We are a small firm that builds rehabilitation equipment to order for single customers, mostly people whose legs have weakened after illness. We need a powered walking assist, worn over ordinary trousers, that helps both hips and both knees.

1. Each joint gets 7 N m of help continuously and 23 N m for up to two seconds, at up to 350 degrees a second. The help must follow the wearer's own effort.
2. Hips move from 20 degrees back to 85 forward, knees from straight to 85. No fault may push a knee more than 5 degrees past straight.
3. The wearer can still spread and turn the legs, and nothing is made to thigh length.
4. First wearer: 1.72 m tall, 325 mm from hip to knee joint. Girths over trousers are 465 mm at the thigh, 370 above the knee and 340 at the calf. Each must let out by 50 mm, and the waist draw in by 50.
5. Everything worn weighs no more than 6.2 kg.
6. To sit in an armchair, hard parts span at most 510 mm across the hips, and any pack stands at most 65 mm off the back.
7. One charge lasts a 45-minute session.
8. A carer changes a failed drive without tools, and one kind of spare serves every joint.
9. It is ready at switch-on, without reference movements. With power off the legs swing freely. A stop button is within reach, and releasing it starts nothing.
10. Indoor daily use; no grease on clothes.
11. We sell 20 a year as a premium product. The maker is a precision workshop with a sewing room. It has no budget for moulds or dies, and one fitter.

The designer's answer:

**What the leg feels**

The torque has to reach the leg as a push, so I start there. If the thigh is held 123 mm below the hip axis, 23 N m becomes 23 / 0.123 = 187 N. Above the knee I have only 106 mm, so 217 N. These forces act at the middle of the leg, well inboard of a joint mounted beside it. At the hip the offset from bearing to leg axis is 82 mm, so the hinge also sees 187 × 0.082 = 15 N m of tilt, and the arm is twisted by about as much. That twist shapes the frames more than the plain bending does.

**No link along the thigh**

The obvious layout is a rigid leg brace from hip to knee. Carried on down to a shoe, it could take its own weight to the floor, but it has to match the 325 mm thigh and needs extra hinges before the wearer can spread or turn the leg. Item 3 rules that out. Driving the joints by cables from the waist keeps the leg light, but cable friction hides the wearer's effort from a motor at the waist, and a cable run is hard to change by hand.

So each joint gets its own hinged frame, strapped above and below, with a motor pod on its outside. Cloth, belt and wearer join hip to knee. The price is that the wearer carries all the weight.

**The drive**

At 350 degrees a second the joint turns at 58 rpm. A flat 50 × 8 mm frameless motor gives 0.25 N m at 3,000 rpm and 0.7 N m at its peak. One size 14 strain wave stage does the reduction. I hold the 100-tooth flexspline and take the output from the 102-tooth ring, which gives 51 to 1. At 75% efficiency that is 0.25 × 51 × 0.75 = 9.6 N m continuous and 27 N m peak, so the gear's own 7 and 23 N m are the limit. The 100 to 1 version of the gear would reach only about 180 degrees a second. A planetary gearbox would need two stages in a pod that should stay thin.

Holding the flexspline has a second benefit: its diaphragm carries 50/51 of the joint torque and never rotates. Three gauge bridges go there, and their leads stay still. Motor current would be a poor substitute, because gear friction hides the wearer's effort. One absolute encoder reads the rotor and another the output, so nothing needs homing. I leave out a brake so that the leg can move with the power off.

A 50 × 66 × 8 crossed roller bearing carries the output. A lip seal, an O-ring under the flexspline's flange and sealant at the joints keep the grease in.

**A pod that comes off by hand**

If the pod's bearing were also the frame's hinge, removing a pod would leave the joint in two pieces on the wearer. The frame therefore has its own slim crossed roller bearing, 40 × 51 × 5. Its static moment capacity is about 3,100 N × 45.5 mm / 2 = 70 N m, against 15 N m of tilt. The pod passes on the torque and bears none of this tilt.

Two bearings on one axis must not fight. Three drive pins at 15 mm radius have 0.03 mm of play and centre the pod. Three locating pins at 34 mm take the housing's reaction and have 0.2 mm, so they don't compete. If one locating pin takes everything, it sees 23 / 0.034 = 676 N. That acts about 2.6 mm from the pin's shoulder and bends the 4 mm shank with 32 × 676 × 2.6 / (π × 4³) = 280 MPa, which hardened steel carries. A 12 mm long pilot enters before any pin does. The drive pins are unevenly spaced, so the output fits in one position only. The plays add up to about 0.45 degrees of backlash at the joint, which I accept for a coupling that opens by hand.

Two toggle latches pull the pod on to three rubber pads. A magnet in each upper plate sits under one of four Hall switches in the pod, which tells the controls which joint it is on. That makes one spare enough.

**Frames, stops and cuffs**

With no moulds and 20 sets a year, I laser sinter the plates and covers in PA12. Folded aluminium would need separate cups for the leg and a joint between cup and arm. Sintering makes hub, arm and shell one piece, and lets me put a closed two-cell box under each leg strap. The strap doubles back round a raised bar, so no slot weakens the arm.

Sintered holes are too coarse to locate a bearing or a pin. The bearing therefore sits in a turned 7075 sleeve bedded in epoxy, and the bronze bushes are bedded while they sit on the pins of a master pod. Housings and rings are turned and milled aluminium, and the rotor shaft is stainless steel.

A lug on each upper plate runs in a covered groove of the lower plate and meets a TPU buffer at each end. The buffers touch half a degree outside the ranges of -25 to 95 degrees at the hip and 0 to 95 at the knee. At peak torque the lug carries 23 / 0.037 = 622 N. In an overrun at full speed I estimate 43 N m for a moment, which nearly doubles the load on the lug and the pins; that is to be tested. Until each drive has its own speed limit, a fault on a full battery can reach 494 degrees a second, and so 43 × 494 / 350 = 61 N m. That is more than the 46 N m that the gear bears for a moment.

Each cuff wraps the leg and laps its own long tongue. Because the strap doubles back, its hook-and-loop bears only half the cuff's pull. At the hip, a T-shaped head lies between two belt layers, with tape on both faces.

**Pack, cables and stopping**

Servo boards in the pods would save the phase leads, but they would add weight to the swinging leg and heat beside the motor. I put all four in the back pack with the power and processor boards, in one layer below the battery. One 7 mm cable runs to each pod with phases, 5 V and data.

The red button has two normally closed contacts. One feeds the coils of both supply relays, and the other clears a run latch that also disables every bridge. Only the green button sets that latch. The logic stays powered through a stop.

**Building and servicing**

The motor is closed as a unit, then bolted over the flexspline on a dowel. The wave generator then goes in from the other side, since it passes only the toothed end. The sensor board sits on a base screwed to the gear housing, so the fitter plugs it in the open, and long lead loops let the cover come off later. The frames are built aside with their cuffs, and the pods latch on before the pack and the cables are added.

**Check against the brief**

- Torque: the motor and gear meet 7 N m, and 23 N m at low speed; heat in the pod is to be tested. The printed arms are to be tested. I estimate 15 to 22 MPa, 33 MPa at one corner of the knee's bearing seat, and 4 to 8 mm of give at the leg. Sintered PA12 breaks at about 48 MPa in one pull, but at far less under daily repeats, so that corner needs a thicker wall, and the arms' fatigue life has to be worked out. At full speed the 23 N m is missed: a joint then needs 23 × 6.1 / 0.75 = 187 W before the motor's own losses, and each servo board limits its draw to 7.5 A, or 189 W. I estimate that the peak holds up to roughly 100 degrees a second. Is that enough for the buyer? More would take stronger motors and supplies, and add weight.
- Speed: met at 7 N m at 25.2 V, with 353 × 25.2 / 21 = 424 degrees a second; not shown at the end of a charge. The motor is wound for 3,000 rpm at 21 V, which gives 3,000 / 51 = 59 rpm, or 353 degrees a second; wound for 24 V it would fall to about 310 there. This winding raises the phase current by 24 / 21, or 14%, to 12 A at the peak, and the plugs carry 14 A. At 21 V only about 21 × 3 / 353 = 0.2 V is left for losses in the bridges and leads. I must add these up, and wind the motor for fewer volts if they come to more. On a full battery, at 29.4 V, a fault can drive a joint at 353 × 29.4 / 21 = 494 degrees a second, so each drive needs a limit at about 350 that a failed servo board can't defeat. I have yet to work out a circuit apart from that board which reads the rotor's speed and cuts the supply in time.
- Following the wearer's effort: measured at each joint; the control is to be tested.
- Range: met, with -25 to 95 degrees at the hip and 0 to 95 at the knee. Knee overrun: missed without that speed limit. At 350 degrees a second I estimate about 4 degrees, 3 of them in the buffer, to be tested. At 494 the buffer gives 3 × 494 / 350 = 4.2, which makes about 5.2 in all.
- Free spreading and turning: no link prevents it; comfort is to be tested. Thigh length: met.
- Girths: met. Letting a cuff out by 50 mm draws its strap's hooks back by 50 mm and carries the loops away by as much. The tapes are 162 mm long at the thigh, 138 above the knee and 139 at the calf, so 62, 38 and 39 mm still hold. For this the calf's strap runs on to the inner side of the shin: if it ended in front, its tape would be 94 mm long and hold nothing. The grip at peak torque is to be tested. The waist draws in by about 75 mm.
- Mass: missed. I expect about 7.0 kg. Does the buyer accept that? Shedding 0.8 kg would take smaller drives, and so less help.
- Width: met, 2 × (173 + 0.7 + 55) = 457 mm. Missed by the knee cables, which hang in loops up to about 290 mm from the body's middle and can catch on an armrest. That could cause a fall: elastic keepers on the belt and thigh cuffs, opened by hand, must hold all cables within the pods' width. I have yet to work out where they store the slack. A cable that passes 60 mm behind the hip axis needs 60 × 2.09 = 126 mm more at 95 degrees forward than at 25 back, and that slack is to be tested.
- Pack: met, 10 mm pad + 2 mm plate + 44 mm box = 56 mm.
- Session: 25.2 V × 2.8 Ah = 71 Wh allows 94 W on average for 45 minutes. I expect about 60 W, to be tested.
- Change without tools and a common spare: met. A pod changes with two latches and one locking ring, and one kind serves every joint. Spare pods alone would not help if a drive's servo board fails, since the pack's lid is screwed on. A whole spare pack therefore comes with the robot, set for the wearer and with its own switch box. It changes by hand, at four locking rings and the switch box's hook-and-loop.
- No reference movement: met, as both encoders are absolute. Stop button: met, on the front of the belt, and releasing it leaves the run latch clear. But a stop ends the help at once, and a weak knee may give way: how the wearer is then guarded is still to be settled.
- Free swing with power off: to be tested, since the leg must drive the gear backwards. It also feels the rotor's inertia 51² = 2,601 times over. I have to work out this drag first; if it is too much for a weak leg, the drive needs a clutch.
- Grease: the pods are sealed, to be tested in use. The frames' own bearings are not, and a 0.6 mm gap leads from them to the trousers, so they need seals. The vented covers suit dry rooms only.
- No moulds or dies: met. Cost: not costed. Nor have I added up the hours that 20 a year ask of one fitter.

The model that follows has neither the cable keepers nor the speed limit yet, nor the frame bearings' seals and the thicker corner. I hold back its release for these four, for the points left open above, and for the buyer's two answers.

design.py (build123d, millimetres) builds the pieces and their assembly, and ends with product, the parts list, where each made piece names the folder of its shop programs. Its other words: bodies: what moves as one, the first standing still; joins: how the copies of a body hold; joints: a tree, each at 0 in the pose drawn; couples: gears, screws, belts and cables; cables: drawn only; order: each copy with the way it comes from, and how far; show: about six seconds of the product at work; stands: false if it is held, hung or bolted down; mounted: what a wall, door or bench holds; slings: cloth or cord fast to two bodies; yearly: how many are made in a year; spec: the ratings, loads, sizes and flows of such a product; drives: what moves each axis; unit: two parts of one bought reducer or screw. Part 1 of 4:

FILE: design.py
"""Wearable walking assist robot: four equal motor pods latch on to joint frames at the hips and knees.

No rigid link joins hip and knee: the frames are strapped to the wearer over stretch trousers.
The wearer faces -y and his left is +x. The left hem is at z = 0.
"""

import functools
import math
from bisect import bisect
from collections import namedtuple

from build123d import *


# ---------------------------------------------------------------- wearer and pose
LEFT, RIGHT = 1, -1
SIDES = {LEFT: "left", RIGHT: "right"}
THIGH, HEM = 325, 340  # hip axis to knee axis, knee axis to hem
LEG_X, HIP_X, KNEE_X = 82, 173, 153  # middle of the body to the leg's axis and to the pods' seats
HIP_FLEXION = {LEFT: 3, RIGHT: 22}
KNEE_FLEXION = {LEFT: 14, RIGHT: 40}
HIP_RANGE, KNEE_RANGE = (-25, 95), (0, 95)  # from the upright stance
STOP_FREE = 0.5  # the stops' buffers touch so far outside each range
HIP_STOPS, KNEE_STOPS = [(low - STOP_FREE, high + STOP_FREE) for low, high in (HIP_RANGE, KNEE_RANGE)]
HIP_Z = THIGH * math.cos(math.radians(HIP_FLEXION[LEFT])) + HEM * math.cos(math.radians(KNEE_FLEXION[LEFT] - HIP_FLEXION[LEFT]))

# ---------------------------------------------------------------- pod: z runs outward from its seat on the frame, y up
POD_R, POD_TOP, POD_THICK, POD_WALL = 44, 66, 55, 1.8
POD_ROWS = [(0, 43.5, 66), (15, 44, 66), (29, 43.7, 66), (36, 43, 63.5), (42, 41, 56), (47, 37, 47), (51, 30.5, 37), (53.5, 21, 25), (55, 8, 9.5)]  # z, radius of the lower end, top
VENT_Y, VENT_Z, VENT_LONG, VENT_WIDE = (-25, -16, 15, 24, 33, 42), 22, 16, 2
LATCH_SEAT, LATCH_Z = 42.5, 11.8  # flats for the two latches; the levers' pivots
LATCH_GIVE = 0.7  # pods and hatch ride this high on their pads, so that the latches always pull and can pass dead centre
SOCKET_Z, SOCKET_WALL = 20, 4
POD_SEAM_Z, SEAM_WIDE, SEAM_DEEP = 12, 0.8, 0.5
MOTOR_PLUG_AT, MOTOR_PLUG_SIZE, CLIP_WIDE, CLIP_T, CLIP_BARB = (0, 46, 35.5), (11, 5.2, 10.6), 14, 1.2, 0.5
BASE_T, BASE_PAD, BASE_EDGE, BASE_BOSS = 1.5, 4, 22, 9
BASE_SCREWS = [(-31, 33), (31, 33)]
YOKE_T, YOKE_TOP, YOKE_SPAN, YOKE_SCREW_ANGLES, YOKE_SCREW_Z = 3, 23, 30, (66, 114), 12.5  # the base's yoke on the gear housing
LEAD_GRIP, SIGNAL_D = (5, 2.7), 1.6  # the eye on the yoke that holds the gauges' lead, and that lead
PRINT_PLAY = 0.3

# Output bearing: crossed rollers 50 x 66 x 8
XR_BORE, XR_OD, XR_WIDE, XR_Z, XR_ROLLER = 50, 66, 8, 1, 4
SHIM_T, SHIM_PLAY, NIP = 0.3, 0.2, 0.03  # the fitter measures each ring and its seat, and picks the shim that nips it by 0.02 to 0.04
# Strain wave gear, size 14 hat set, 100 and 102 teeth
GEAR_RATIO, GEAR_PITCH_D = 51, 35.56
RING_OD, RING_WIDE, RING_Z, RING_PCD = 50, 6, 4, 44
HAT_OD, HAT_ID, HAT_T, HAT_PCD, HAT_LONG = 70, 56, 2.5, 64, 23.5
CAM_BORE, CAM_HUB_D, CAM_HUB_LONG, CAM_INSET, OLDHAM_D, OLDHAM_LONG = 6, 14.6, 10, 0.3, 18, 5
CAM_KEY_WIDE, CAM_KEY_LONG, CAM_KEY_Z, SHAFT_KEYWAY, HUB_KEYWAY = 2, 8, 15.7, 1.2, 1  # parallel key DIN 6885 A 2 x 2 x 8
GEAR_BOLTS, M3_CLEAR = 8, 3.4
GAUGE_R, FOIL_T, TAIL_WIDE, TAIL_END, TAIL_WAY, TAIL_ROOM = 22.5, 0.2, 8, 38, 10, 0.3  # the gauges' flat tail, and its channel
HAT_Z = RING_Z + HAT_LONG - HAT_T
CAM_Z, CAM_TOP = RING_Z + CAM_INSET, RING_Z + RING_WIDE + CAM_HUB_LONG
# Frameless motor 50 x 8
STATOR_OD, STATOR_ID, STACK, WINDING, STATOR_RIM, STATOR_SLOTS = 50, 35, 8, 4, 1.6, 18
ROTOR_BORE, AIR_GAP, ROTOR_OVERHANG, ROTOR_POLES = 26, 0.6, 2, 20
STACK_Z = 33.8
# Rotor bearings 688 and the wave washer behind the rear one
BALL_BORE, BALL_OD, BALL_WIDE, FRONT_BEARING_Z, REAR_BEARING_Z, WAVE_HIGH = 8, 16, 5, 24, 41.3, 0.8
# Absolute joint encoder: a magnetic ring on the output hub, and its reader in the housing's wall
SCALE_OD, SCALE_ID, SCALE_WIDE, READER_GAP = 57, 51, 4, 0.5
READER_FLAT, READER_SIZE, READER_NOSE_D, READER_SCREW_X, READER_SCREW_DEEP = 35, (20, 7, 3), 6, 7.5, 4
# Lip seal 50 x 58 x 4
SEAL_ID, SEAL_OD, SEAL_WIDE = 50, 58, 4
# Housings
FACE_Z = -4  # the drive's face, and the floor of its seat in the frame
CAP_OD, CAP_LIP, CAP_PCD, CAP_BOLTS, CAP_BORE_D, CAP_BORE_DEEP, M25_CLEAR = 77, 1.5, 70.5, 6, 4.8, 2.7, 2.9
HOUSING_FOOT_D, HOUSING_FOOT, HOUSING_OD, HOUSING_ID, HOUSING_TOP = 75, 10, 73, 59, 32
HOUSING_LIP_D, HOUSING_LIP_Z = 54, 22.5
HOUSING_M3_DEEP, HOUSING_M25_DEEP, COVER_SCREW_DEEP = 8, 6.5, 4
POCKET_R, POCKET_D, POCKET_SPAN = 29.8, 6, 21  # lightening pockets between the gear screws
POCKET_ANGLES = (45, 135, 225, 270, 315)
DOWEL_D, DOWEL_LONG, DOWEL_ANGLE, PLATE_SCREW_ANGLES, M2_CLEAR = 2, 12, 10, (45, 135, 270), 2.2
PLATE_Z, PLATE_T, PLATE_BOSS_D, BALL_SHOULDER_D = HAT_Z + HAT_T, 2.5, 20, 14
PLATE_SPIGOT_ID, PLATE_SPIGOT = 48, 2.5  # it enters the stator's bore, and so lines up the two rotor bearings
ORING_OD, ORING_CORD, GROOVE_WIDE, GROOVE_DEEP = 59, 1, 1.5, 0.8  # under the flexspline's flange, inside its screws
CAN_Z, CAN_FLANGE_T, CAN_OD, CAN_TOP, CHIP_HOLE = PLATE_Z + PLATE_T, 2, 53.5, 48.2, 13
CAN_ROOMS = [(10.5, 24.3, 44.4), (17.8, 24.3, 46.6)]  # for the rotor's and the windings' ends: inner and outer radius, z
CAN_NOTCH_WIDE, CAN_NOTCH_Y, CAN_NOTCH_Z = 8, 26, 43
HUB_OD, HUB_ID, HUB_TOP = 55, 38, 15.5
FLANGE_COLLAR_D, FLANGE_RELIEF_D, FLANGE_RELIEF_Z, FLANGE_WELL_D, FLANGE_WELL_Z = 54, 37, 3.3, 20, 0
SHAFT_END_Z, SHAFT_TOP, SHAFT_SHOULDER_D, SHAFT_M3_DEEP = 4.5, 46.1, 10, 6
DRUM_TOP, DRUM_COLLAR_D, DRUM_HOLES, DRUM_HOLE_D, DRUM_HOLE_R = 40.3, 28, 6, 5.5, 9
MAGNET_D, MAGNET_T = 6, 2.5
SPIGOT_PLAY, SLIP = 0.03, 0.03  # on the diameter: the mean of H7/g6 between two turned pieces, and at a ground ring
BOND, BEARING_PLAY = 0.05, 0.02  # on the diameter: in bonded seats, and round the rotor bearings
PIN_PRESS = 0.01  # on the diameter: interference of a pin's shank
# Coupling to the frame
Pin = namedtuple("Pin", "shank shank_long head head_long play taper radius angles")  # play: of the head, on the diameter
DRIVE_PIN = Pin(6, 7, 7, 9, 0.03, 2, 15, (90, 225, 315))  # unevenly spaced, so that the output mates in one position only
LOCATING_PIN = Pin(4, 4.5, 5, 6, 0.2, 2, 34, (90, 210, 330))  # the drive pins alone centre the pod; these float, and take the housing's torque
PILOT_D, PILOT_LONG, PILOT_LEAD, PILOT_PLAY = 12, 12, 2, 0.2  # it centres the pod before any pin touches
LOCATING_BUSH = (LOCATING_PIN.head, 7.5, 4)  # bore, outside, length
BUSH_FLOAT = 0.5  # the bushes are bedded in epoxy while they sit on the full-size pins of a master pod, which centres them on the pivot
BUSH_GROOVE_WIDE, BUSH_GROOVE_DEEP, BUSH_LEAD = 1.1, 0.3, 0.5
SEAT_PAD_D, SEAT_PAD_T, SEAT_PAD_SQUEEZE, SEAT_PAD_R, SEAT_PAD_ANGLES = 8, 5, 1, LOCATING_PIN.radius, (30, 150, 270)
# One magnet in each upper plate, under one of the pod's four Hall switches, tells the pod which joint it is on.
KEY_D, KEY_T, KEY_Y, HIP_KEY_X, KNEE_KEY_X = 4, 3, 52, 15, 5
# Boards in the pod
ENCODER_SIZE, ENCODER_T, ENCODER_SCREWS, ENCODER_PLUG = (33, 22), 1, [(-13, 0), (13, 0)], (0, 7)
AMPLIFIER_SIZE, AMPLIFIER_AT, AMPLIFIER_SCREWS = (50, 19), (0, 49.5, 6), [(-21.5, -6), (21.5, -6)]
AMPLIFIER_PLUGS = {"gauges": (-9.5, -6.2), "joint": (12, -6.2), "encoder": (-19.5, 5), "socket": (20.2, 5)}
BOARD_T, BOARD_HOLE, BOARD_CORNER = 1.6, 2.4, 3

# Toggle latch 40 x 15 and its catch plate; when it is shut, the bail's pivot lies past dead centre
LATCH_LONG, LATCH_WIDE, LATCH_T, LATCH_REACH, LATCH_WIRE = 40, 15, 0.8, 15, 1.8
LATCH_PIVOT_Z, LATCH_BAIL_Z, LATCH_CROWN, LATCH_THROW, LATCH_RIVET, LATCH_TAIL = 5, 3.6, 3.8, 4, 2, 21
LATCH_HOLES, LATCH_HOLE = (-6.5, -17), 2.7
CATCH_LONG, CATCH_HOOK, CATCH_HOLES = 9.5, 7.5, [(6, -4.25), (6, 4.25)]
HOOK_X = LATCH_REACH - LATCH_WIRE
# Motor connector: M16 panel socket, plug with an M14 locking ring
SOCKET_THREAD, SOCKET_FLANGE_D, SOCKET_COLLAR, SOCKET_NOSE_D, SOCKET_NOSE, SOCKET_TAIL, SOCKET_NUT = 16, 18, 7, 14, 15, 9, 19
SOCKET_FLAT = 7.3  # from the axis; it keeps the socket from turning in its hole
PLUG_RING_D, PLUG_RING_TOP, PLUG_BODY_D, PLUG_TOP, DRIVE_CABLE = 18, 19, 14.5, 42, 7

# ---------------------------------------------------------------- joint frame: z runs outward from the ring's face, y up
RING_D, RING_T, ARM_WIDE, ARM_T = 88, 10.5, 50, 8
# Pivot: a slim crossed roller bearing 40 x 51 x 5 takes the arm's tilt, 15 N m at the peak
PIVOT_BORE, PIVOT_OD, PIVOT_WIDE, PIVOT_ROLLER, INNER_SHOULDER_D, OUTER_SHOULDER_D = 40, 51, 5, 2, 43.5, 47.5
CLAMP_T, CLAMP_GAP, CLAMP_PLAY, PIVOT_HOLES = 2, 0.2, 0.6, 8  # each clamp stands off its seat's end by the gap, and so bears on the bearing alone
CLAMP_OD, CLAMP_PCD, CLAMP_BOLTS, SCALLOP_D = 65, 58, 6, 12
SLEEVE_OD, SLEEVE_FLANGE_D, SLEEVE_FLANGE_T, SLEEVE_LIP = 54, 63, 3, 1
STAR_D, STAR_T, STAR_PCD, STAR_LOBES, STAR_WELL_D, STAR_WELL, DOG_WIDE, DOG_R = 60, 4, 50, 6, 38, 3, 10, 27  # the pivot ring's lobes and the dogs between them
RUNNING_GAP = 0.6
DISC_R, DISC_TOP, DISC_Z = RING_D / 2, -RING_T - RUNNING_GAP, -20.5
# Stop: a lug of the upper plate meets a buffer at each end of a blind groove
LUG_R, LUG_WIDE, LUG_Z, LUG_ROOT, GROOVE_Z = 37, 10, -18.7, 1.5, -19.2
BUFFER_LONG, BUFFER_T, BUFFER_ANGLE = 10, 8, 86  # the angle is from the groove's middle
OUTER_JOGGLE, INNER_JOGGLE, FLARE, LOWER_ARM_Z, LOWER_ARM, KNEE_ARM = (46, 62), (46, 66), 100, -13, 163, 140
RIB_HIGH, RIB_END, KNEE_ROOT_WIDE = 4, (78, 90), 66  # between hub and strap, where the cuff twists them, the arms are thicker and wider
SADDLE_Y = {"Thigh": -INNER_JOGGLE[1], "Knee": 47, "Shank": -INNER_JOGGLE[1]}  # where the saddle under each arm begins
CELL_WALL, CELL_END, POWDER_HOLE = 2.5, 6, 6  # the box section under each strap
BAR_WIDE, BAR_T, BAR_GAP, BAR_POST = 10, 4, 2.3, 6  # the bar on each arm that its strap doubles back round
HIP_NECK, HIP_NECK_WIDE, HEAD_T, HEAD_Z, HEAD_SPAN = (58, 90), 70, 3, (102, 184), 100  # the T head between the belts

# ---------------------------------------------------------------- cuffs: heights from the joint's axis
Cuff = namedtuple("Cuff", "radius low high strap_z strap_wide strap_end elastic tongue lap_end")
CUFF_T, ARM_GAP, STRAP_T, ELASTIC_T = 3, 1, 1.5, 1.5
SHELL_T, SHELL_SPAN, SHELL_TAPER, STITCH_D, STITCH_ANGLE, STITCHES = 3, 42, 36, 2, 38, 6
CUFFS = {
    "Thigh": Cuff(HIP_X + LOWER_ARM_Z - ARM_GAP - LEG_X, -160, -93, -123, 62, 120, None, 160, 80),
    "Knee": Cuff(KNEE_X - ARM_T - ARM_GAP - LEG_X, 30, 136, 106, 50, 125, 127, 165, 80),
    "Shank": Cuff(KNEE_X + LOWER_ARM_Z - ARM_GAP - LEG_X, -160, -70, -123, 62, 135, 137, 150, 66),  # 39 mm of its tape still hold with 50 mm let out
}
LAP_STEP, LAP_RISE = CUFF_T + 0.2, 60  # each cuff climbs on to its own long tongue, and ends under the strap, short of the shell
BAR_RAMP = 20  # the angle at which a strap comes down from its bar
KNEE_NOTCH_SPAN, KNEE_NOTCH_Z = 36, 47  # where the knee cuff clears the frame's ring
TEETH, TOOTH_DEEP = 5, 4  # the straps' pinked ends
RIB_PITCH, RIB_GAP, RIB_DEEP = 10, 3, 0.7  # of the elastic webbing
TAPE_T = 2  # hook and loop tape, pressed together

# ---------------------------------------------------------------- belt: heights from the hip axis, depths from its outer face
BELT_LOW, BELT_HIGH, BELT_LEAN = 92, 198, 5.5
BELT_SIDE_R, BELT_FRONT_R, BELT_SIDE_SPAN = 104, 205, 55  # an oval of four arcs
BELT_T, CORE_T, PAD_T, CORE_Z, PAD_Z = 1.5, 1, 10, (106, 184), (94, 196)
HEAD_TAPE_Z, BELT_TAPE_Z, FLAP_TAPE_SPAN, SWITCH_TAPE = (107, 182), (114.5, 189.5), 20, (30, 40)
PAD_OPENING = 12  # to each side of the front, so that the belt draws in by 75 mm as its cloth ends lap; the flap lets out as much
BAND_Z, BAND_SPAN, FLAP_Z, FLAP_SPAN = (114, 190), 64, (95, 195), 25
HEAD_DEPTH = BELT_T + CORE_T + TAPE_T
PAD_DEPTH = HEAD_DEPTH + HEAD_T + TAPE_T + CORE_T
SWITCH_SIZE, SWITCH_WALL, SWITCH_TOP, SWITCH_ANGLE, SWITCH_Z = (76, 52, 26), 2, 3.5, -104, 146
SWITCH_SEAM_Z = 6
STOP_BUTTON_X, START_BUTTON_X, SWITCH_CABLE_X, SWITCH_CABLE = -15, 2, -22, 5
SWITCH_SCREWS = [(x, y) for x in (-32, 32) for y in (-20, 20)]

# ---------------------------------------------------------------- trousers
CLOTH_T, WAIST_Z, CUFF_GRIP = 1, 190, 0.2  # each cuff is drawn so much tighter than the cloth


def under(cuff, station):
    """A row of the trousers where a cuff holds them."""
    r = CUFFS[cuff].radius - CUFF_T + CUFF_GRIP
    return station, LEG_X - r, LEG_X + r, r, r


# distance down the leg from the hip axis; inner and outer x; depth in front and behind
TROUSER_ROWS = [(-210, -130, 130, 90, 90), (-150, -136, 136, 96, 96), (-92, -141, 141, 102, 102), (-60, -130, 150, 106, 112), (-20, -95, 151, 104, 121),
                (20, -60, 151, 98, 119), (52, -28, 151.5, 89, 101),
                under("Thigh", 90), under("Thigh", 163), (174, 12, 151, 70, 70), under("Knee", 187), under("Knee", 254), (280, 23, 131, 59, 58),
                (325, 21, 131, 63, 56), (368, 23, 131, 59, 57),
                under("Shank", 390), under("Shank", 488), (520, 20, 138, 54, 62), (570, 9, 141, 59, 68), (620, 6, 139, 63, 66), (665, 13, 131, 58, 60),
                (710, 16, 128, 56, 58)]
TROUSER_SEAMS = (126, 232, 440, THIGH + HEM)  # under the cuffs, and the hem
POCKET_WELT, FLY = ((52, 124), (66, 78)), ((1, 30), (5, 88))  # from and to in x and in z
PATCHES = {"Left pocket welt": (LEFT, *POCKET_WELT), "Right pocket welt": (RIGHT, *POCKET_WELT), "Trouser fly": (LEFT, *FLY)}

# ---------------------------------------------------------------- harness: heights from the hip axis
BACK_Y, BACK_T, BACK_PAD_T = 121, 2, 10
BACK_OUTLINE = [(70, 222), (157, 222), (157, 268), (88, 310), (88, 440), (112, 470), (112, 520), (30, 520), (15, 495)]  # right half
BACK_PAD_SIZE, BACK_PAD_Z = (170, 235), 345
SHOULDER_T, SHOULDER_START = 5, 472
SHOULDER_PATH = [48, (85, 90), 36, (105, 75), 70, (60, 15), 50, (110, 25), 45]  # up the back, over the shoulder, down the chest
SHOULDER_EDGES = [(0, 36, 100), (48, 42, 106), (200, 77, 143), (330, 86, 148), (466, 106, 152), (585, 129, 154)]  # distance along it, inner and outer x
BINDING, BINDING_SEAM = 7, (0.6, 0.3)  # the shoulder straps' bound edges; width and depth of their seam
PATCH_T, PATCH_WIDE, PATCH_X, PATCH_ARC, PATCH_RUN = 1, 36, 120, 40, 30  # a patch that runs from the front of each shoulder down the chest
WEBBING_T, WEBBING_BEND, WEBBING_RISE, TAIL_GAP = 1, 1.5, 5.4, 0.1  # the webbing, and its way round a buckle's bar
SIDE_STRAP_WIDE, SIDE_STRAP_LAP, SIDE_TAIL = 25, 38, 70  # the tail runs on so far past the strap's bend
LOCK_AT, LOCK_PITCH, LOCK_RAIL, LOCK_LIP = 4, 9, 3, 6  # ladder lock: its tab's reach past the shoulder strap, from there to the side strap, its sides and lip
LOOP_T, LOOP_WIDE, LOOP_X, LOOP_PATH = 2, 20, 110, [8, (3, 80), 6, (19, -160), 6, (3, 80), 8]
CHEST_WIDE, CHEST_Z, CHEST_END, CHEST_TAIL, BUCKLE_X, KEEPER_X, KEEPER_LONG = 20, 417, 146, 60, 79, -88, 24
BUCKLE_WIDE, BUCKLE_T, BUCKLE_SOCKET, BUCKLE_PLUG, BUCKLE_SLOT, BUCKLE_BAR, BUCKLE_WALL, BUCKLE_MOUTH = 26, 7.5, 27, 15, 3.2, 2.8, 1.3, 5

# ---------------------------------------------------------------- control box on the back: y up from its lower end, z away from the back
BOX_Z, BOX_WIDE, BOX_TALL, BOX_DEEP, BOX_WALL, BOX_CORNER = 235, 160, 262, 38, 2, 12
LID_HIGH, LID_T, HATCH_HIGH, POST_Z, PORT_WALL = 6, 3, 20, 7, 5
CONTACT_X, CONTACT_SIZE, CONTACT_NECK, CONTACT_Z = -54, (22, 6, 13), 15.6, 14
LID_SCREWS = [(x, y) for x in (-74, 74) for y in (14, 112, 212)]
BOX_SCREWS = [(x, y) for x in (-74, 74) for y in (46, 186)]
BATTERY_SIZE, BATTERY_Y, BATTERY_Z, BATTERY_PAD_T = (137, 74, 23), 202, 9, 6
BOX_SOCKET_Y, BOX_PORT_Z, GLAND_Y, MAIN_SWITCH_Y = {"knee": 32, "hip": 84}, 26, 58, 140
SERVO_SIZE, SERVO_X = (58, 50), 30
SERVO_PLUGS = {"motor": (22, 1), "sensors": (24.5, -11), "power": (-23, 13.5), "bus in": (-24.5, -9), "bus out": (-24.5, 2.8)}
POWER_SIZE, POWER_AT = (92, 84), (23, 155)
POWER_PLUGS = {"battery": (-36.5, 25), "switch": (-40.5, 10), "buttons": (-16, 24), "logic": (-42, -6), **{f"drive {k}": (-21 + 14 * k, -36.3) for k in range(4)}}
PROCESSOR_SIZE, PROCESSOR_AT = (46, 54), (-48, 145)
PROCESSOR_PLUGS = {"logic": (18, 12), "bus": (0, -22)}
POWER_PLUG_HIGH, SIGNAL_PLUG_HIGH = 11, 4.5
BOARD_INSET = 3.5
PILOT = {2.2: 1.7, 2.9: 2.3}  # holes for thread-forming screws in plastic
BUSH_HOLE, BUSH_FLATS, BUSH_HEAD, BUSH_HEAD_T, BUSH_TAIL = 10, 9, 13, 5.6, 8.4  # strain relief bushing
ROCKER_RIM, ROCKER_HOLE, ROCKER_DEEP, ROCKER_TILT, ROCKER_TABS, ROCKER_TAB = (21, 15, 2), (19.4, 13), 12.5, 10, (0, 7), (0.8, 4.8, 7.5)  # main switch


# ================================================================ helpers
UP = (Align.CENTER, Align.CENTER, Align.MIN)
DOWN = (Align.CENTER, Align.CENTER, Align.MAX)
FLIP = Rot(180, 0, 0)


def polar(radius, degrees):
    return radius * math.cos(math.radians(degrees)), radius * math.sin(math.radians(degrees))


def bolt_circle(diameter, count, first=0):
    return [polar(diameter / 2, first + 360 * k / count) for k in range(count)]


def on(z, points):
    return [(x, y, z) for x, y in points]


def each(frames, points, turn=Location()):
    """Places for a pattern of fasteners in each of several frames."""
    return [frame * Pos(*point) * turn for frame in frames for point in points]


def corners(size):
    """The four screw holes of a board."""
    return [(i * (size[0] / 2 - BOARD_INSET), j * (size[1] / 2 - BOARD_INSET)) for i in (-1, 1) for j in (-1, 1)]


def blend(rows, x):
    """The values of the rows at x, on smooth curves that never overshoot them."""
    def slope(k, i):
        rates = [(b[i] - a[i]) / (b[0] - a[0]) for a, b in zip(rows[max(k - 1, 0):k + 1], rows[max(k - 1, 0) + 1:k + 2])]
        return 2 * rates[0] * rates[-1] / (rates[0] + rates[-1]) if rates[0] * rates[-1] > 0 else 0

    k = min(max(bisect([row[0] for row in rows], x) - 1, 0), len(rows) - 2)
    a, b = rows[k], rows[k + 1]
    h = b[0] - a[0]
    t = (x - a[0]) / h
    return [(1 + 2 * t) * (1 - t) ** 2 * a[i] + t * (1 - t) ** 2 * h * slope(k, i) + t * t * (3 - 2 * t) * b[i] + t * t * (t - 1) * h * slope(k + 1, i)
            for i in range(1, len(a))]


def chamfered(points):
    """A closed outline of (diameter, z) or (diameter, z, chamfer) as plain (radius, z) points."""
    spots, out = [Vector(p[0] / 2, p[1]) for p in points], []
    for k, point in enumerate(points):
        here, sides = spots[k], (spots[k - 1], spots[(k + 1) % len(spots)])
        out += [here + (other - here).normalized() * point[2] for other in sides] if len(point) > 2 else [here]
    return [(v.X, v.Y) for v in out]


def section(points):
    """The half section of a turned piece."""
    with BuildSketch(Plane.XZ) as half:
        with BuildLine():
            Polyline(chamfered(points), close=True)
        make_face()
    return half.sketch


def tangent_angle(centre, big, small):
    """Direction of the normal of the line that touches a circle of radius big at the origin and, clockwise of centre, a small one there."""
    return math.degrees(math.atan2(centre[1], centre[0]) - math.acos((big - small) / math.hypot(*centre)))


# A strip of cloth or sheet that stands on the XY plane. path: straights (length) and arcs (radius, degrees to the left)
# of its middle line at the height low; lean: how far it leans to the left.
Band = namedtuple("Band", "start heading path thick low high lean", defaults=(0,))


def path_length(path):
    return sum(step[0] * math.radians(abs(step[1])) if isinstance(step, tuple) else step for step in path)


def along(band, distance):
    """Point and heading of a band's middle line."""
    here, heading = Vector(band.start), band.heading
    for step in band.path:
        run = min(distance, path_length([step]))
        if isinstance(step, tuple):
            radius = math.copysign(step[0], step[1])
            turn = math.degrees(run / radius)
            here += Vector(polar(radius, heading + 90)) - Vector(polar(radius, heading + turn + 90))
            heading += turn
        else:
            here += Vector(polar(run, heading))
        distance -= run
    return here, heading


def across(band, distance):
    """The plane that cuts a band there: x to its left, y up."""
    here, heading = along(band, distance)
    return Plane((here.X, here.Y, band.low), x_dir=(*polar(1, heading + 90), 0), z_dir=(*polar(1, heading), 0))


def make_band(band, ribbed=False):
    """A ribbed band has grooves along its right face."""
    wide = (band.high - band.low) / math.cos(math.radians(band.lean))
    with BuildPart() as strip:
        for k, step in enumerate(band.path):
            plane = across(band, path_length(band.path[:k]))
            with BuildSketch(plane), Locations(Rot(0, 0, -band.lean) * Pos(0, wide / 2)):
                Rectangle(band.thick, wide)
                if ribbed:
                    with Locations((-band.thick / 2, 0)), GridLocations(0, RIB_PITCH, 1, round(wide / RIB_PITCH) - 1):
                        Rectangle(2 * RIB_DEEP, RIB_GAP, mode=Mode.SUBTRACT)
            if isinstance(step, tuple):
                way = math.copysign(1, step[1])
                revolve(axis=Axis(plane.origin + plane.x_dir * way * step[0], (0, 0, way)), revolution_arc=abs(step[1]))
            else:
                extrude(amount=step)
    return strip.part


def hoop(inner, thick, first, last, low, high):
    """A band round the z axis from one angle to another."""
    radius = inner + thick / 2
    return Band(polar(radius, first), first + 90, [(radius, last - first)], thick, low, high)


# ================================================================ pod cover and base
def pod_outline(radius, top, z=0):
    """Round at the lower end, tapering to a flat top with round corners."""
    corner, centre = radius / 2, Vector(radius / 4, top - radius / 2)
    side = tangent_angle((centre.X, centre.Y), radius, corner)
    half = [Vector(polar(radius, side)), centre + Vector(polar(corner, side)), centre + Vector(0, corner)]
    other = [Vector(-p.X, p.Y) for p in half]
    with BuildSketch(Plane.XY.offset(z)) as outline:
        with BuildLine():
            ThreePointArc(other[0], (0, -radius), half[0])
            Line(half[0], half[1])
            RadiusArc(half[1], half[2], -corner)
            Line(half[2], other[2])
            RadiusArc(other[2], other[1], -corner)
            Line(other[1], other[0])
        make_face()
    return outline.sketch


def pod_sections(wall):
    """Evenly spaced outlines of the cover's outside, or of the room behind a wall."""
    run, rows = 0, []
    for before, row in zip([POD_ROWS[0], *POD_ROWS], POD_ROWS):
        run += math.dist(before, row)
        rows.append((run, *row))
    even = [blend(rows, run * k / 14) for k in range(15)]
    return [pod_outline(r * (1 - wall / POD_R), top * (1 - wall / POD_TOP), z * (1 - wall / POD_THICK)) for z, r, top in even]


POD_LIFT = Pos(0, 0, LATCH_GIVE)  # a pod on its frame
POD_LATCHES = [Plane((way * LATCH_SEAT, 0, LATCH_Z), x_dir=(0, 0, -1), z_dir=(way, 0, 0)).location for way in (1, -1)]
POD_SOCKET = Plane((0, POD_TOP + 0.3, SOCKET_Z), x_dir=(1, 0, 0), z_dir=(0, 1, 0)).location


def make_socket_hole(deep):
    with BuildPart() as hole:
        Cylinder((SOCKET_THREAD + PRINT_PLAY) / 2, deep, align=DOWN)
        split(bisect_by=Plane.YZ.offset(SOCKET_FLAT + PRINT_PLAY / 2), keep=Keep.BOTTOM)
    return hole.part


def make_plug_clip():
    """Two barbed cheeks that hang from the cover's roof and hold the motor's plug and socket."""
    y, z = [(size + PRINT_PLAY) / 2 for size in MOTOR_PLUG_SIZE[1:]]
    with BuildPart() as clip:
        with BuildSketch(Plane.YZ):
            half = [(y + CLIP_T, 4 * z), (y + CLIP_T, -z - 1.5), (y, -z - 1.5), (y - CLIP_BARB, -z), (y, -z), (y, z)]
            Polygon(*half[::-1], *[(-u, v) for u, v in half], align=None)
        extrude(amount=CLIP_WIDE / 2, both=True)
    return clip.part


def make_pod_cover():
    span = 2 * POD_TOP
    with BuildPart() as cover:
        loft(pod_sections(0))
        radius, top = blend(POD_ROWS, POD_SEAM_Z)
        with BuildSketch(Plane.XY.offset(POD_SEAM_Z)):  # the seam
            Circle(span)
            add(pod_outline(radius - SEAM_DEEP, top - SEAM_DEEP), mode=Mode.SUBTRACT)
        extrude(amount=SEAM_WIDE / 2, both=True, mode=Mode.SUBTRACT)
        with BuildPart(mode=Mode.SUBTRACT):  # the room inside
            loft(pod_sections(POD_WALL))
            Box(2 * (LATCH_SEAT - POD_WALL), span, span, mode=Mode.INTERSECT)
            with BuildPart(mode=Mode.SUBTRACT):  # pads behind the latches, which bear on the gear housing, and a rim round the bearing cap
                Box(span, LATCH_WIDE - 3, LATCH_Z - LATCH_HOLES[1] + 4, align=UP)
                with Locations((0, BASE_EDGE - PRINT_PLAY)):
                    Box(span, span, BASE_T, align=(Align.CENTER, Align.MAX, Align.MIN))
                Cylinder((HOUSING_OD + PRINT_PLAY) / 2, POD_THICK, align=UP, mode=Mode.SUBTRACT)
                Cylinder(CAP_OD / 2 + PRINT_PLAY, HOUSING_FOOT + 1, align=UP, mode=Mode.SUBTRACT)
            with Locations((0, POD_SOCKET.position.Y - SOCKET_WALL, BASE_T)):  # the thick end wall carries the socket and backs the base
                Box(span, span, span, align=(Align.CENTER, Align.MIN, Align.MIN), mode=Mode.SUBTRACT)
            with Locations(*[(x + math.copysign(4, x), y, BASE_PAD) for x, y in BASE_SCREWS]):
                Box(16, 8, BASE_BOSS, align=UP, mode=Mode.SUBTRACT)
            with Locations(MOTOR_PLUG_AT):
                add(make_plug_clip(), mode=Mode.SUBTRACT)
        with Locations(*POD_LATCHES):
            Box(2 * POD_THICK, POD_R, 5, align=UP, mode=Mode.SUBTRACT)
            with Locations((LATCH_HOLES[0], 0)):
                Hole(M25_CLEAR / 2, 8)
            with Locations((LATCH_HOLES[1], 0)):
                Hole(PILOT[2.2] / 2, 8)
        with Locations(POD_SOCKET):
            Cylinder(SOCKET_NUT / 2 + 1.5, SOCKET_WALL, align=DOWN)
            add(make_socket_hole(SOCKET_WALL + 1), mode=Mode.SUBTRACT)
        with Locations(*on(BASE_PAD, BASE_SCREWS)):
            Cylinder(PILOT[2.2] / 2, BASE_BOSS, align=UP, mode=Mode.SUBTRACT)
        with BuildSketch(Plane.YZ):
            with Locations(*[(y, VENT_Z) for y in VENT_Y]):
                SlotOverall(VENT_LONG, VENT_WIDE, rotation=90)
        extrude(amount=POD_R + 1, both=True, mode=Mode.SUBTRACT)
    return cover.part


YOKE_SCREWS = [Rot(0, 0, angle) * Location((HOUSING_OD / 2 + YOKE_T, 0, YOKE_SCREW_Z), (0, 90, 0)) for angle in YOKE_SCREW_ANGLES]


def make_pod_base():
    """Its yoke is screwed to the gear housing, so the sensors are plugged in the open, and stay plugged when the cover comes off."""
    _, radius, top = POD_ROWS[0]
    x, y, z = AMPLIFIER_AT
    cap, foot, back = CAP_OD + 2 * PRINT_PLAY, HOUSING_FOOT_D + 2 * PRINT_PLAY, HOUSING_OD + 2 * YOKE_T
    lead_z, lip = PLATE_Z + FOIL_T / 2, XR_Z + CAP_LIP + 0.5
    with BuildPart() as base:
        revolve(section([(cap, 0), (back + 2, 0), (back + 2, HOUSING_FOOT - 1.5), (back, HOUSING_FOOT - 0.5), (back, YOKE_TOP), (HOUSING_OD, YOKE_TOP),
                         (HOUSING_OD, HOUSING_FOOT + 0.5), (foot, HOUSING_FOOT - 0.5), (foot, lip + 1), (cap, lip)]))
        with BuildSketch():
            Polygon((0, 0), polar(back, 90 - YOKE_SPAN), polar(back, 90 + YOKE_SPAN), align=None)
        extrude(amount=YOKE_TOP, mode=Mode.INTERSECT)
        with Locations(READER):  # a window for the joint encoder's reader and its lead
            Box(READER_SIZE[0] + 4 * PRINT_PLAY, READER_FLAT_WIDE + 1, back, mode=Mode.SUBTRACT)
        Box(READER_SIZE[0] + 4 * PRINT_PLAY, 2 * back, READER_Z, align=UP, mode=Mode.SUBTRACT)
        with Locations(*YOKE_SCREWS):
            Hole(M25_CLEAR / 2, 2 * YOKE_T)
        with Locations((0, TAIL_END + 0.5, YOKE_TOP - 3)):  # the gauges' lead snaps into this eye, which takes all pull off their foil
            Box(*LEAD_GRIP, lead_z - YOKE_TOP + 5, align=(Align.CENTER, Align.MIN, Align.MIN))
        with BuildSketch(Plane.XZ.offset(-TAIL_END)), Locations((0, lead_z)):
            Circle(SIGNAL_D / 2)
            Rectangle(0.75 * SIGNAL_D, 3, align=(Align.CENTER, Align.MIN))
        extrude(amount=-2 * LEAD_GRIP[1], mode=Mode.SUBTRACT)
        with BuildSketch():
            add(pod_outline(radius - POD_WALL - PRINT_PLAY, top - POD_WALL - PRINT_PLAY))
            Circle(cap / 2, mode=Mode.SUBTRACT)
            split(bisect_by=Plane.XZ.offset(-BASE_EDGE), keep=Keep.BOTTOM)
        extrude(amount=BASE_T)
        with Locations(*BASE_SCREWS):
            Cylinder(3.1, BASE_PAD, align=UP)
            Cylinder(2.25, 2.2, align=UP, mode=Mode.SUBTRACT)
            Hole(1.25)
        with Locations(*[(x + u, y + v) for u, v in AMPLIFIER_SCREWS]):
            Cylinder(2.5, z, align=UP)
            Hole(PILOT[2.2] / 2)
    return base.part


# ================================================================ joint frames
DRIVE_PINS, LOCATING_PINS = [[polar(pin.radius, angle) for angle in pin.angles] for pin in (DRIVE_PIN, LOCATING_PIN)]
SEAT_PADS = [polar(SEAT_PAD_R, angle) for angle in SEAT_PAD_ANGLES]
SEAT_PAD_Z = FACE_Z + LATCH_GIVE + SEAT_PAD_SQUEEZE - SEAT_PAD_T
PIVOT_SCREWS = [polar(DRIVE_PIN.radius, angle) for angle in range(0, 360, 360 // PIVOT_HOLES) if angle not in DRIVE_PIN.angles]
PIVOT_TOP = FACE_Z - CLAMP_T
PIVOT_Z = PIVOT_TOP - PIVOT_WIDE
SLEEVE_Z = PIVOT_Z - SLEEVE_LIP
STAR_TOP = SLEEVE_Z - 0.5
STAR_Z = STAR_TOP - STAR_T
CLAMP_SCREWS, STAR_SCREWS = bolt_circle(CLAMP_PCD, CLAMP_BOLTS), bolt_circle(STAR_PCD, STAR_LOBES)
SCALLOP_ANGLES, DOG_ANGLES = sorted(LOCATING_PIN.angles + SEAT_PAD_ANGLES), [(k + 0.5) * 360 / STAR_LOBES for k in range(STAR_LOBES)]
BUFFERS = [Rot(0, 0, 90 + way * BUFFER_ANGLE) * Pos(LUG_R, 0, GROOVE_Z) for way in (1, -1)]
SINK_D, SMALL_SINK_D = 6.8, 5.7


def about_upright(x):
    """From coordinates about an upright axis of the wearer, with x outward, to those of a frame whose seat is so far from it."""
    return Plane((0, 0, -x), x_dir=(0, 0, 1), z_dir=(0, 1, 0)).location


def make_shell(name):
    """The end of an arm, about the leg's axis: it cups the leg, and the cuff is sewn to it through two rows of holes."""
    cuff = CUFFS[name]
    high, root = cuff.strap_wide - 2, cuff.radius + ARM_GAP + ARM_T - 2
    with BuildPart() as shell:
        with BuildSketch(Plane.XY.offset(cuff.strap_z)):
            Polygon((0, 0), polar(2 * cuff.radius, -SHELL_SPAN), polar(2 * cuff.radius, SHELL_SPAN), align=None)
            Circle(cuff.radius + SHELL_T, mode=Mode.INTERSECT)
            half = [polar(cuff.radius + SHELL_T, -SHELL_TAPER), (root, -ARM_WIDE / 2)]  # the wings thicken toward the arm
            Polygon(*half, *[(x, -y) for x, y in half[::-1]], align=None)
            Circle(cuff.radius, mode=Mode.SUBTRACT)
        extrude(amount=high / 2, both=True)
        with BuildSketch(Plane.XY.offset(SADDLE_Y[name])):  # a saddle under the arm, from near the hub to the shell's far edge
            Rectangle(cuff.radius + SHELL_T + ARM_GAP, ARM_WIDE, align=(Align.MIN, Align.CENTER))
            Circle(cuff.radius, mode=Mode.SUBTRACT)
        extrude(amount=cuff.strap_z + math.copysign(high / 2, cuff.strap_z) - SADDLE_Y[name])
        with Locations(*[Rot(0, 0, way * STITCH_ANGLE) * Pos(cuff.radius, 0, cuff.strap_z) * Rot(0, 90, 0) for way in (1, -1)]):
            with GridLocations(high / STITCHES, 0, STITCHES, 1):
                Cylinder(STITCH_D / 2, 3 * SHELL_T, mode=Mode.SUBTRACT)
    return shell.part


def make_arm_cells(name):
    """Under its strap each arm is a closed box of two cells. The powder leaves them by holes that the cuff covers."""
    cuff = CUFFS[name]
    long = cuff.strap_wide - 2 * CELL_END
    with BuildPart() as cells:
        with BuildSketch(Plane.XY.offset(cuff.strap_z)) as outline:
            Rectangle(cuff.radius + ARM_GAP + ARM_T - CELL_WALL, ARM_WIDE - 2 * CELL_WALL, align=(Align.MIN, Align.CENTER))
            Circle(cuff.radius + CELL_WALL, mode=Mode.SUBTRACT)
            Rectangle(4 * cuff.radius, CELL_WALL, mode=Mode.SUBTRACT)
            fillet(outline.vertices(), 1.5)
        extrude(amount=long / 2, both=True)
        with BuildSketch(Plane.YZ.offset(cuff.radius + CELL_WALL + 1)), Locations((0, cuff.strap_z)), GridLocations(ARM_WIDE / 2, long - 2 * POWDER_HOLE, 2, 2):
            Circle(POWDER_HOLE / 2)
        extrude(amount=-3 * CELL_WALL)
    return cells.part


def make_strap_bar(name, face):
    """It stands on two posts over the arm's face, so that no slot cuts the arm."""
    cuff = CUFFS[name]
    span, high = cuff.strap_wide + 2, BAR_GAP + BAR_T
    with BuildPart() as bar:
        with BuildSketch(Plane.XZ.offset(-cuff.strap_z)), Locations((0, face + BAR_GAP + BAR_T / 2)):
            SlotOverall(BAR_WIDE, BAR_T)
        extrude(amount=span / 2, both=True)
        with Locations((0, cuff.strap_z, face - 1)), GridLocations(0, span + BAR_POST, 1, 2):
            Box(2 * BAR_WIDE, BAR_POST, high + 1, align=UP)
        fillet([e for e in bar.edges().filter_by(Axis.Y) if abs(e.center().X) > BAR_WIDE - 0.1 and e.center().Z > face], BAR_T)
    return bar.part


def clamp_outline(play=0):
    """The outer clamp's rim, scalloped round the bushes and pads."""
    with BuildSketch() as outline:
        Circle(CLAMP_OD / 2 + play)
        with Locations(*[polar(LOCATING_PIN.radius, angle) for angle in SCALLOP_ANGLES]):
            Circle(SCALLOP_D / 2 - play, mode=Mode.SUBTRACT)
    return outline.sketch


def dog_outlines(play=0):
    """The notches between the pivot ring's lobes."""
    with BuildSketch() as dogs:
        for angle in DOG_ANGLES:
            with Locations(Rot(0, 0, angle)):
                SlotCenterPoint((DOG_R + DOG_WIDE / 2, 0), (DOG_R, 0), DOG_WIDE - 2 * play)
    return dogs.sketch


def make_stop_lug(turns):
    """Its flat ends meet the buffers squarely at these two turns of the lower plate about z."""
    ends = (90 - BUFFER_ANGLE + max(turns), 90 + BUFFER_ANGLE + min(turns))
    with BuildPart() as lug:
        add(make_band(hoop(LUG_R - LUG_WIDE / 2, LUG_WIDE, *ends, LUG_Z, 1 - RING_T)))
        for angle in ends:
            with BuildSketch(Plane(Rot(0, 0, angle) * Plane.YZ.location)), Locations((0, -RING_T)):
                RectangleRounded(BUFFER_LONG, RING_T, LUG_ROOT, align=(Align.CENTER, Align.MAX))
            extrude(amount=RING_D / 2, mode=Mode.SUBTRACT)
    return lug.part


def make_frame_ring(turns, key_x, root_wide):
    """The ring of a left upper plate: it takes the pod, the bearing's sleeve, the stop lug and the catch plates."""
    with BuildPart() as ring:
        Cylinder(RING_D / 2, RING_T, align=DOWN)
        with BuildSketch():  # root of the arm
            Rectangle(root_wide, HIP_NECK[0], align=(Align.CENTER, Align.MIN))
        extrude(amount=-ARM_T)
        fillet([e for e in ring.edges().filter_by(Axis.Z) if abs(abs(e.center().X) - root_wide / 2) < 0.01 and -ARM_T < e.center().Z and e.center().Y < RING_D / 2], 25)
        add(make_stop_lug(turns))
        seat, bore, flange = [d + 2 * PRINT_PLAY for d in (CAP_OD, SLEEVE_OD, SLEEVE_FLANGE_D)]
        step = SLEEVE_Z + SLEEVE_FLANGE_T
        revolve(section([(0, 1), (seat + 3, 1), (seat, -0.5), (seat, FACE_Z), (bore, FACE_Z), (bore, step), (flange, step), (flange, -RING_T), (0, -RING_T)]),
                mode=Mode.SUBTRACT)
        with BuildSketch(Plane.XY.offset(FACE_Z)):
            add(clamp_outline(PRINT_PLAY))
        extrude(amount=-CLAMP_T - PRINT_PLAY, mode=Mode.SUBTRACT)
        with BuildSketch(Plane.XY.offset(FACE_Z)), PolarLocations(CLAMP_PCD / 2 - 1, CLAMP_BOLTS):  # notches for the outer clamp's screws
            SlotCenterToCenter(2, M3_CLEAR)
        extrude(amount=-RING_T, mode=Mode.SUBTRACT)
        with Locations(*on(FACE_Z, LOCATING_PINS)):
            Cylinder((LOCATING_BUSH[1] + BUSH_FLOAT) / 2, LOCATING_BUSH[2], align=DOWN, mode=Mode.SUBTRACT)
            Cylinder(LOCATING_PIN.head / 2 + 0.5, RING_T + FACE_Z, align=DOWN, mode=Mode.SUBTRACT)
        with Locations(*on(SEAT_PAD_Z, SEAT_PADS)):
            Cylinder(SEAT_PAD_D / 2 + 0.5, FACE_Z - SEAT_PAD_Z, align=UP, mode=Mode.SUBTRACT)
        with Locations((key_x, KEY_Y)):
            Cylinder((KEY_D + PRINT_PLAY) / 2, KEY_T, align=DOWN, mode=Mode.SUBTRACT)
        with Locations(POD_LIFT), Locations(*POD_LATCHES):
            Box(2 * POD_THICK, POD_R, 5, align=UP, mode=Mode.SUBTRACT)
            with Locations(*[(HOOK_X + x, y) for x, y in CATCH_HOLES]):
                Hole(PILOT[2.2] / 2, 9.3)
    return ring.part


def make_knee_upper_plate(side):
    with BuildPart() as plate:
        add(make_frame_ring(KNEE_STOPS, KNEE_KEY_X, KNEE_ROOT_WIDE))
        with BuildSketch() as arm:
            half = [(KNEE_ROOT_WIDE / 2, HIP_NECK[0]), (ARM_WIDE / 2, CUFFS["Knee"].strap_z - CUFFS["Knee"].strap_wide / 2), (ARM_WIDE / 2, KNEE_ARM)]
            Polygon(*half, *[(-x, y) for x, y in half[::-1]], align=None)
            fillet(arm.vertices().group_by(Axis.Y)[-1], 8)
        extrude(amount=-ARM_T)
        add(about_upright(KNEE_X - LEG_X) * make_shell("Knee"))
        add(about_upright(KNEE_X - LEG_X) * make_arm_cells("Knee"), mode=Mode.SUBTRACT)
        add(make_strap_bar("Knee", 0))
        if side == RIGHT:
            mirror(about=Plane.YZ, mode=Mode.REPLACE)
    return plate.part


def make_left_knee_upper_plate():
    return make_knee_upper_plate(LEFT)


def make_right_knee_upper_plate():
    return make_knee_upper_plate(RIGHT)


def make_hip_upper_plate(side):
    """Its arm leans in to a T head, which follows the belt and carries hook-and-loop tape on both faces."""
    to_belt = about_upright(HIP_X)
    stem = math.degrees(math.asin(HIP_NECK_WIDE / 2 / (BELT_SIDE_R - HEAD_DEPTH)))
    with BuildPart() as plate:
        add(make_frame_ring([-stop for stop in HIP_STOPS], HIP_KEY_X, ARM_WIDE))
        head = to_belt * make_band(belt_band(HEAD_DEPTH, HEAD_T, -HEAD_SPAN / 2, HEAD_SPAN / 2, *HEAD_Z))
        neck = to_belt * make_band(belt_band(HEAD_DEPTH - TAPE_T, HEAD_T + 2 * TAPE_T, -stem, stem, HIP_NECK[1] - 2, CORE_Z[0] - 0.5))
        neck = split(neck, Plane.XZ.offset(-HIP_NECK[1]), Keep.BOTTOM, mode=Mode.PRIVATE)
        loft([plate.faces().sort_by(Axis.Y)[-1], neck.faces().sort_by(Axis.Y)[0]])
        add([neck, head])
        if side == RIGHT:
            mirror(about=Plane.YZ, mode=Mode.REPLACE)
    return plate.part


def make_left_hip_upper_plate():
    return make_hip_upper_plate(LEFT)


def make_right_hip_upper_plate():
    return make_hip_upper_plate(RIGHT)

def make_lower_plate(cuff, seat_x):
    """A disc that is keyed to the pivot ring and covers the stop, and an arm with a joggle that ends in a shell."""
    face_z = LOWER_ARM_Z + ARM_T
    with BuildPart() as plate:
        with BuildSketch(Plane.YZ) as side:
            inner = [(DISC_R, DISC_Z), (-INNER_JOGGLE[0], DISC_Z), (-INNER_JOGGLE[1], LOWER_ARM_Z), (-LOWER_ARM, LOWER_ARM_Z)]
            outer = [(DISC_R, DISC_TOP), (-OUTER_JOGGLE[0], DISC_TOP), (-OUTER_JOGGLE[1], face_z + RIB_HIGH), (-RIB_END[0], face_z + RIB_HIGH),
                     (-RIB_END[1], face_z), (-LOWER_ARM, face_z)]
            with BuildLine():
                Polyline(*inner, *outer[::-1], close=True)
            make_face()
            fillet([v for v in side.vertices() if -LOWER_ARM < v.X < 0], 6)
        extrude(amount=DISC_R + 1, both=True)
        with BuildSketch() as face:
            half = [polar(DISC_R, tangent_angle((-ARM_WIDE / 2, -FLARE), DISC_R, 0)), (-ARM_WIDE / 2, -FLARE), (-ARM_WIDE / 2, -LOWER_ARM)]
            other = [(-x, y) for x, y in half[::-1]]
            with BuildLine():
                Polyline(*half, *other)
                ThreePointArc(other[-1], (0, DISC_R), half[0])
            make_face()
            fillet([v for v in face.vertices() if v.Y < -DISC_R], 8)
        extrude(amount=DISC_Z - 1, mode=Mode.INTERSECT)
        add(about_upright(seat_x - LEG_X) * make_shell(cuff))
        add(about_upright(seat_x - LEG_X) * make_arm_cells(cuff), mode=Mode.SUBTRACT)
        add(make_strap_bar(cuff, face_z))
        with Locations((0, 0, SLEEVE_Z - RUNNING_GAP)):  # room for the sleeve
            Cylinder(SLEEVE_FLANGE_D / 2 + RUNNING_GAP, RING_T, align=UP, mode=Mode.SUBTRACT)
        with BuildSketch(Plane.XY.offset(STAR_Z)):  # the pivot ring's lobes lie between six dogs, bedded in epoxy
            Circle(STAR_D / 2 + PRINT_PLAY)
            add(dog_outlines(PRINT_PLAY), mode=Mode.SUBTRACT)
        extrude(amount=STAR_T, mode=Mode.SUBTRACT)
        with Locations(*each([Location()], on(DISC_Z, STAR_SCREWS), FLIP)):
            CounterSinkHole(M3_CLEAR / 2, SINK_D / 2, counter_sink_angle=90)
        wide = LUG_WIDE + 2 * RUNNING_GAP
        add(make_band(hoop(LUG_R - wide / 2, wide, 90 - BUFFER_ANGLE, 90 + BUFFER_ANGLE, GROOVE_Z, DISC_TOP)), mode=Mode.SUBTRACT)
        with Locations(*BUFFERS):
            Box(wide, BUFFER_LONG, RING_T, align=UP, mode=Mode.SUBTRACT)
    return plate.part


def make_hip_lower_plate():
    return make_lower_plate("Thigh", HIP_X)


def make_knee_lower_plate():
    return make_lower_plate("Shank", KNEE_X)


SEAT_END, PIVOT_SEAT, SLEEVE_SEAT = PIVOT_TOP - CLAMP_GAP, PIVOT_BORE - BEARING_PLAY / 2, PIVOT_OD + BEARING_PLAY / 2  # h6 and H7
WELL_TOP, SLEEVE_STEP = STAR_Z + STAR_WELL, SLEEVE_Z + SLEEVE_FLANGE_T
PIVOT_RING = [(PILOT_D, WELL_TOP), (STAR_WELL_D, WELL_TOP), (STAR_WELL_D, STAR_Z, 0.3), (STAR_D, STAR_Z, 0.5), (STAR_D, STAR_TOP), (INNER_SHOULDER_D, STAR_TOP),
              (INNER_SHOULDER_D, PIVOT_Z), (PIVOT_SEAT, PIVOT_Z), (PIVOT_SEAT, SEAT_END, 0.3), (PILOT_D, SEAT_END, 0.5)]
BEARING_SLEEVE = [(OUTER_SHOULDER_D, SLEEVE_Z), (SLEEVE_FLANGE_D, SLEEVE_Z), (SLEEVE_FLANGE_D, SLEEVE_STEP, 0.3), (SLEEVE_OD, SLEEVE_STEP),
                  (SLEEVE_OD, SEAT_END, 0.3), (SLEEVE_SEAT, SEAT_END, 0.3), (SLEEVE_SEAT, PIVOT_Z), (OUTER_SHOULDER_D, PIVOT_Z)]
INNER_CLAMP = [(PILOT_D + CLAMP_PLAY / 2, PIVOT_TOP), (INNER_SHOULDER_D, PIVOT_TOP), (INNER_SHOULDER_D, FACE_Z, 0.3), (PILOT_D + CLAMP_PLAY / 2, FACE_Z, 1)]
OUTER_CLAMP = [(OUTER_SHOULDER_D, PIVOT_TOP), (CLAMP_OD, PIVOT_TOP), (CLAMP_OD, FACE_Z, 0.3), (OUTER_SHOULDER_D, FACE_Z, 1)]


def make_pivot_ring():
    """It takes the pod's pilot and drive pins, carries the bearing's inner ring, and drives the lower plate by its six lobes."""
    with BuildPart() as ring:
        revolve(section(PIVOT_RING))
        with BuildSketch(Plane.XY.offset(STAR_Z)):
            add(dog_outlines())
        extrude(amount=STAR_T, mode=Mode.SUBTRACT)
        with Locations(*PIVOT_SCREWS, *STAR_SCREWS):
            Hole(3 / 2)
        with Locations(*on(SEAT_END, DRIVE_PINS)):
            CounterSinkHole(DRIVE_PIN.head / 2, DRIVE_PIN.head / 2 + BUSH_LEAD, counter_sink_angle=90)
    return ring.part


def make_bearing_sleeve():
    """The turned seat of the pivot's bearing. It is bedded in epoxy in the upper plate, whose lip lies between its flange and the outer clamp."""
    with BuildPart() as sleeve:
        revolve(section(BEARING_SLEEVE))
        with Locations(*CLAMP_SCREWS):
            Hole(2.5 / 2)
    return sleeve.part


def make_inner_clamp():
    with BuildPart() as clamp:
        revolve(section(INNER_CLAMP))
        with Locations(*on(FACE_Z, PIVOT_SCREWS)):
            CounterSinkHole(M3_CLEAR / 2, SINK_D / 2, counter_sink_angle=90)
        with Locations(*on(FACE_Z, DRIVE_PINS)):
            CounterSinkHole((DRIVE_PIN.head + CLAMP_PLAY) / 2, (DRIVE_PIN.head + CLAMP_PLAY) / 2 + BUSH_LEAD, counter_sink_angle=90)
    return clamp.part


def make_outer_clamp():
    with BuildPart() as clamp:
        revolve(section(OUTER_CLAMP))
        with Locations(*[polar(LOCATING_PIN.radius, angle) for angle in SCALLOP_ANGLES]):
            Hole(SCALLOP_D / 2)
        with Locations(*on(FACE_Z, CLAMP_SCREWS)):
            CounterSinkHole(M25_CLEAR / 2, SMALL_SINK_D / 2, counter_sink_angle=90)
    return clamp.part


def make_stop_buffer():
    """It takes the rotor's energy in about 3 degrees, and so keeps an overrun at 350 degrees a second under the gear's momentary rating of 46 N m.
    At the 494 that a fault can reach without a speed limit, it does not."""
    with BuildPart() as buffer:
        Box(LUG_WIDE, BUFFER_LONG, BUFFER_T, align=UP)
    return buffer.part


def bush_outline(bore, outside, length):
    """A lead-in for the pin, and a groove that keys the epoxy."""
    low, high, floor = -(length + BUSH_GROOVE_WIDE) / 2, (BUSH_GROOVE_WIDE - length) / 2, outside - 2 * BUSH_GROOVE_DEEP
    return [(bore, 0, BUSH_LEAD), (outside, 0, 0.2), (outside, high), (floor, high), (floor, low), (outside, low), (outside, -length), (bore, -length)]


def make_bush(sizes):
    with BuildPart() as bush:
        revolve(section(bush_outline(*sizes)))
    return bush.part


def make_seat_pad():  # drawn at its free height
    with BuildPart() as pad:
        Cylinder(SEAT_PAD_D / 2, SEAT_PAD_T, align=UP)
    return pad.part


# ================================================================ cuffs, about the leg's axis with +x outward
def cuff_layer(name, out, thick, first, last, low, high):
    """A layer that follows a left cuff, so far out from its inner face, between two directions of its outward normal."""
    cuff = CUFFS[name]
    radius, lap = cuff.radius - CUFF_T + out + thick / 2, 360 - cuff.tongue
    slant, flat = 1 / math.tan(math.radians(LAP_RISE / 2)), LAP_STEP
    lead = flat + LAP_STEP * slant
    path = [(radius, lap - LAP_RISE - first), lead, (radius + (LAP_STEP - (lead + flat) * slant) / 2, min(last - lap, 0) + LAP_RISE)]
    return Band(polar(radius, first), first + 90, path + [flat, (radius + LAP_STEP, last - lap)] * (last > lap), thick, low, high)


def cuff_band(name, side=LEFT):
    """From its tongue in front, past the shell and round the leg to its lap, which the strap draws over the tongue. A right one winds the other way."""
    cuff = CUFFS[name]
    band = cuff_layer(name, 0, CUFF_T, -cuff.tongue, 360 - cuff.lap_end, cuff.low, cuff.high)
    return band._replace(start=(band.start[0], side * band.start[1]), heading=side * band.heading,
                         path=[(step[0], side * step[1]) if isinstance(step, tuple) else step for step in band.path])


def over_arm(name, out):
    """A layer so far out from a strap's inner face. Its way from the arm's face over the front corner and the shell, its radius on the lap, and where it lands."""
    cuff = CUFFS[name]
    corner, bend = (cuff.radius + ARM_GAP + ARM_T - STRAP_T, 0.5 - ARM_WIDE / 2), STRAP_T + out
    radius = cuff.radius + LAP_STEP + out
    lands = tangent_angle(corner, radius, bend)
    return [(bend, lands), math.sqrt(math.hypot(*corner) ** 2 - (radius - bend) ** 2)], radius, lands


BAR_TURN = (BAR_GAP + BAR_T) / 2  # radius of a strap round its bar
RAMP_FALL = 2 * BAR_TURN - STRAP_T - TAPE_T
RAMP_RUN = (RAMP_FALL - 2 * (BAR_TURN - polar(BAR_TURN, BAR_RAMP)[0])) / polar(1, BAR_RAMP)[1]
RAMP_END = (BAR_T - BAR_WIDE) / 2 - 2 * polar(BAR_TURN, BAR_RAMP)[1] - polar(RAMP_RUN, BAR_RAMP)[0]
RAMP_TO_CORNER = RAMP_END + ARM_WIDE / 2 - 0.5


def strap_band(name):
    """Sewn to the cuff's lap, it runs over the shell and the arm, round the bar and back, and hooks on to itself: the hooks bear half the cuff's pull."""
    cuff = CUFFS[name]
    (bend, span), radius, lands = over_arm(name, STRAP_T / 2)
    first = math.degrees(TOOTH_DEEP / radius) - cuff.strap_end
    there = [(radius, lands - first), span, (bend[0], -lands), (ARM_WIDE + BAR_WIDE - BAR_T) / 2 - 0.5]
    turn = [(BAR_TURN, -180), BAR_WIDE - BAR_T, (BAR_TURN, -BAR_RAMP), RAMP_RUN, (BAR_TURN, BAR_RAMP), RAMP_TO_CORNER]
    down, outer, _ = over_arm(name, 1.5 * STRAP_T + TAPE_T)
    return Band(polar(radius, first), first + 90, [*there, *turn, *down, (outer, -cuff.strap_end - lands)], STRAP_T, -cuff.strap_wide / 2, cuff.strap_wide / 2)
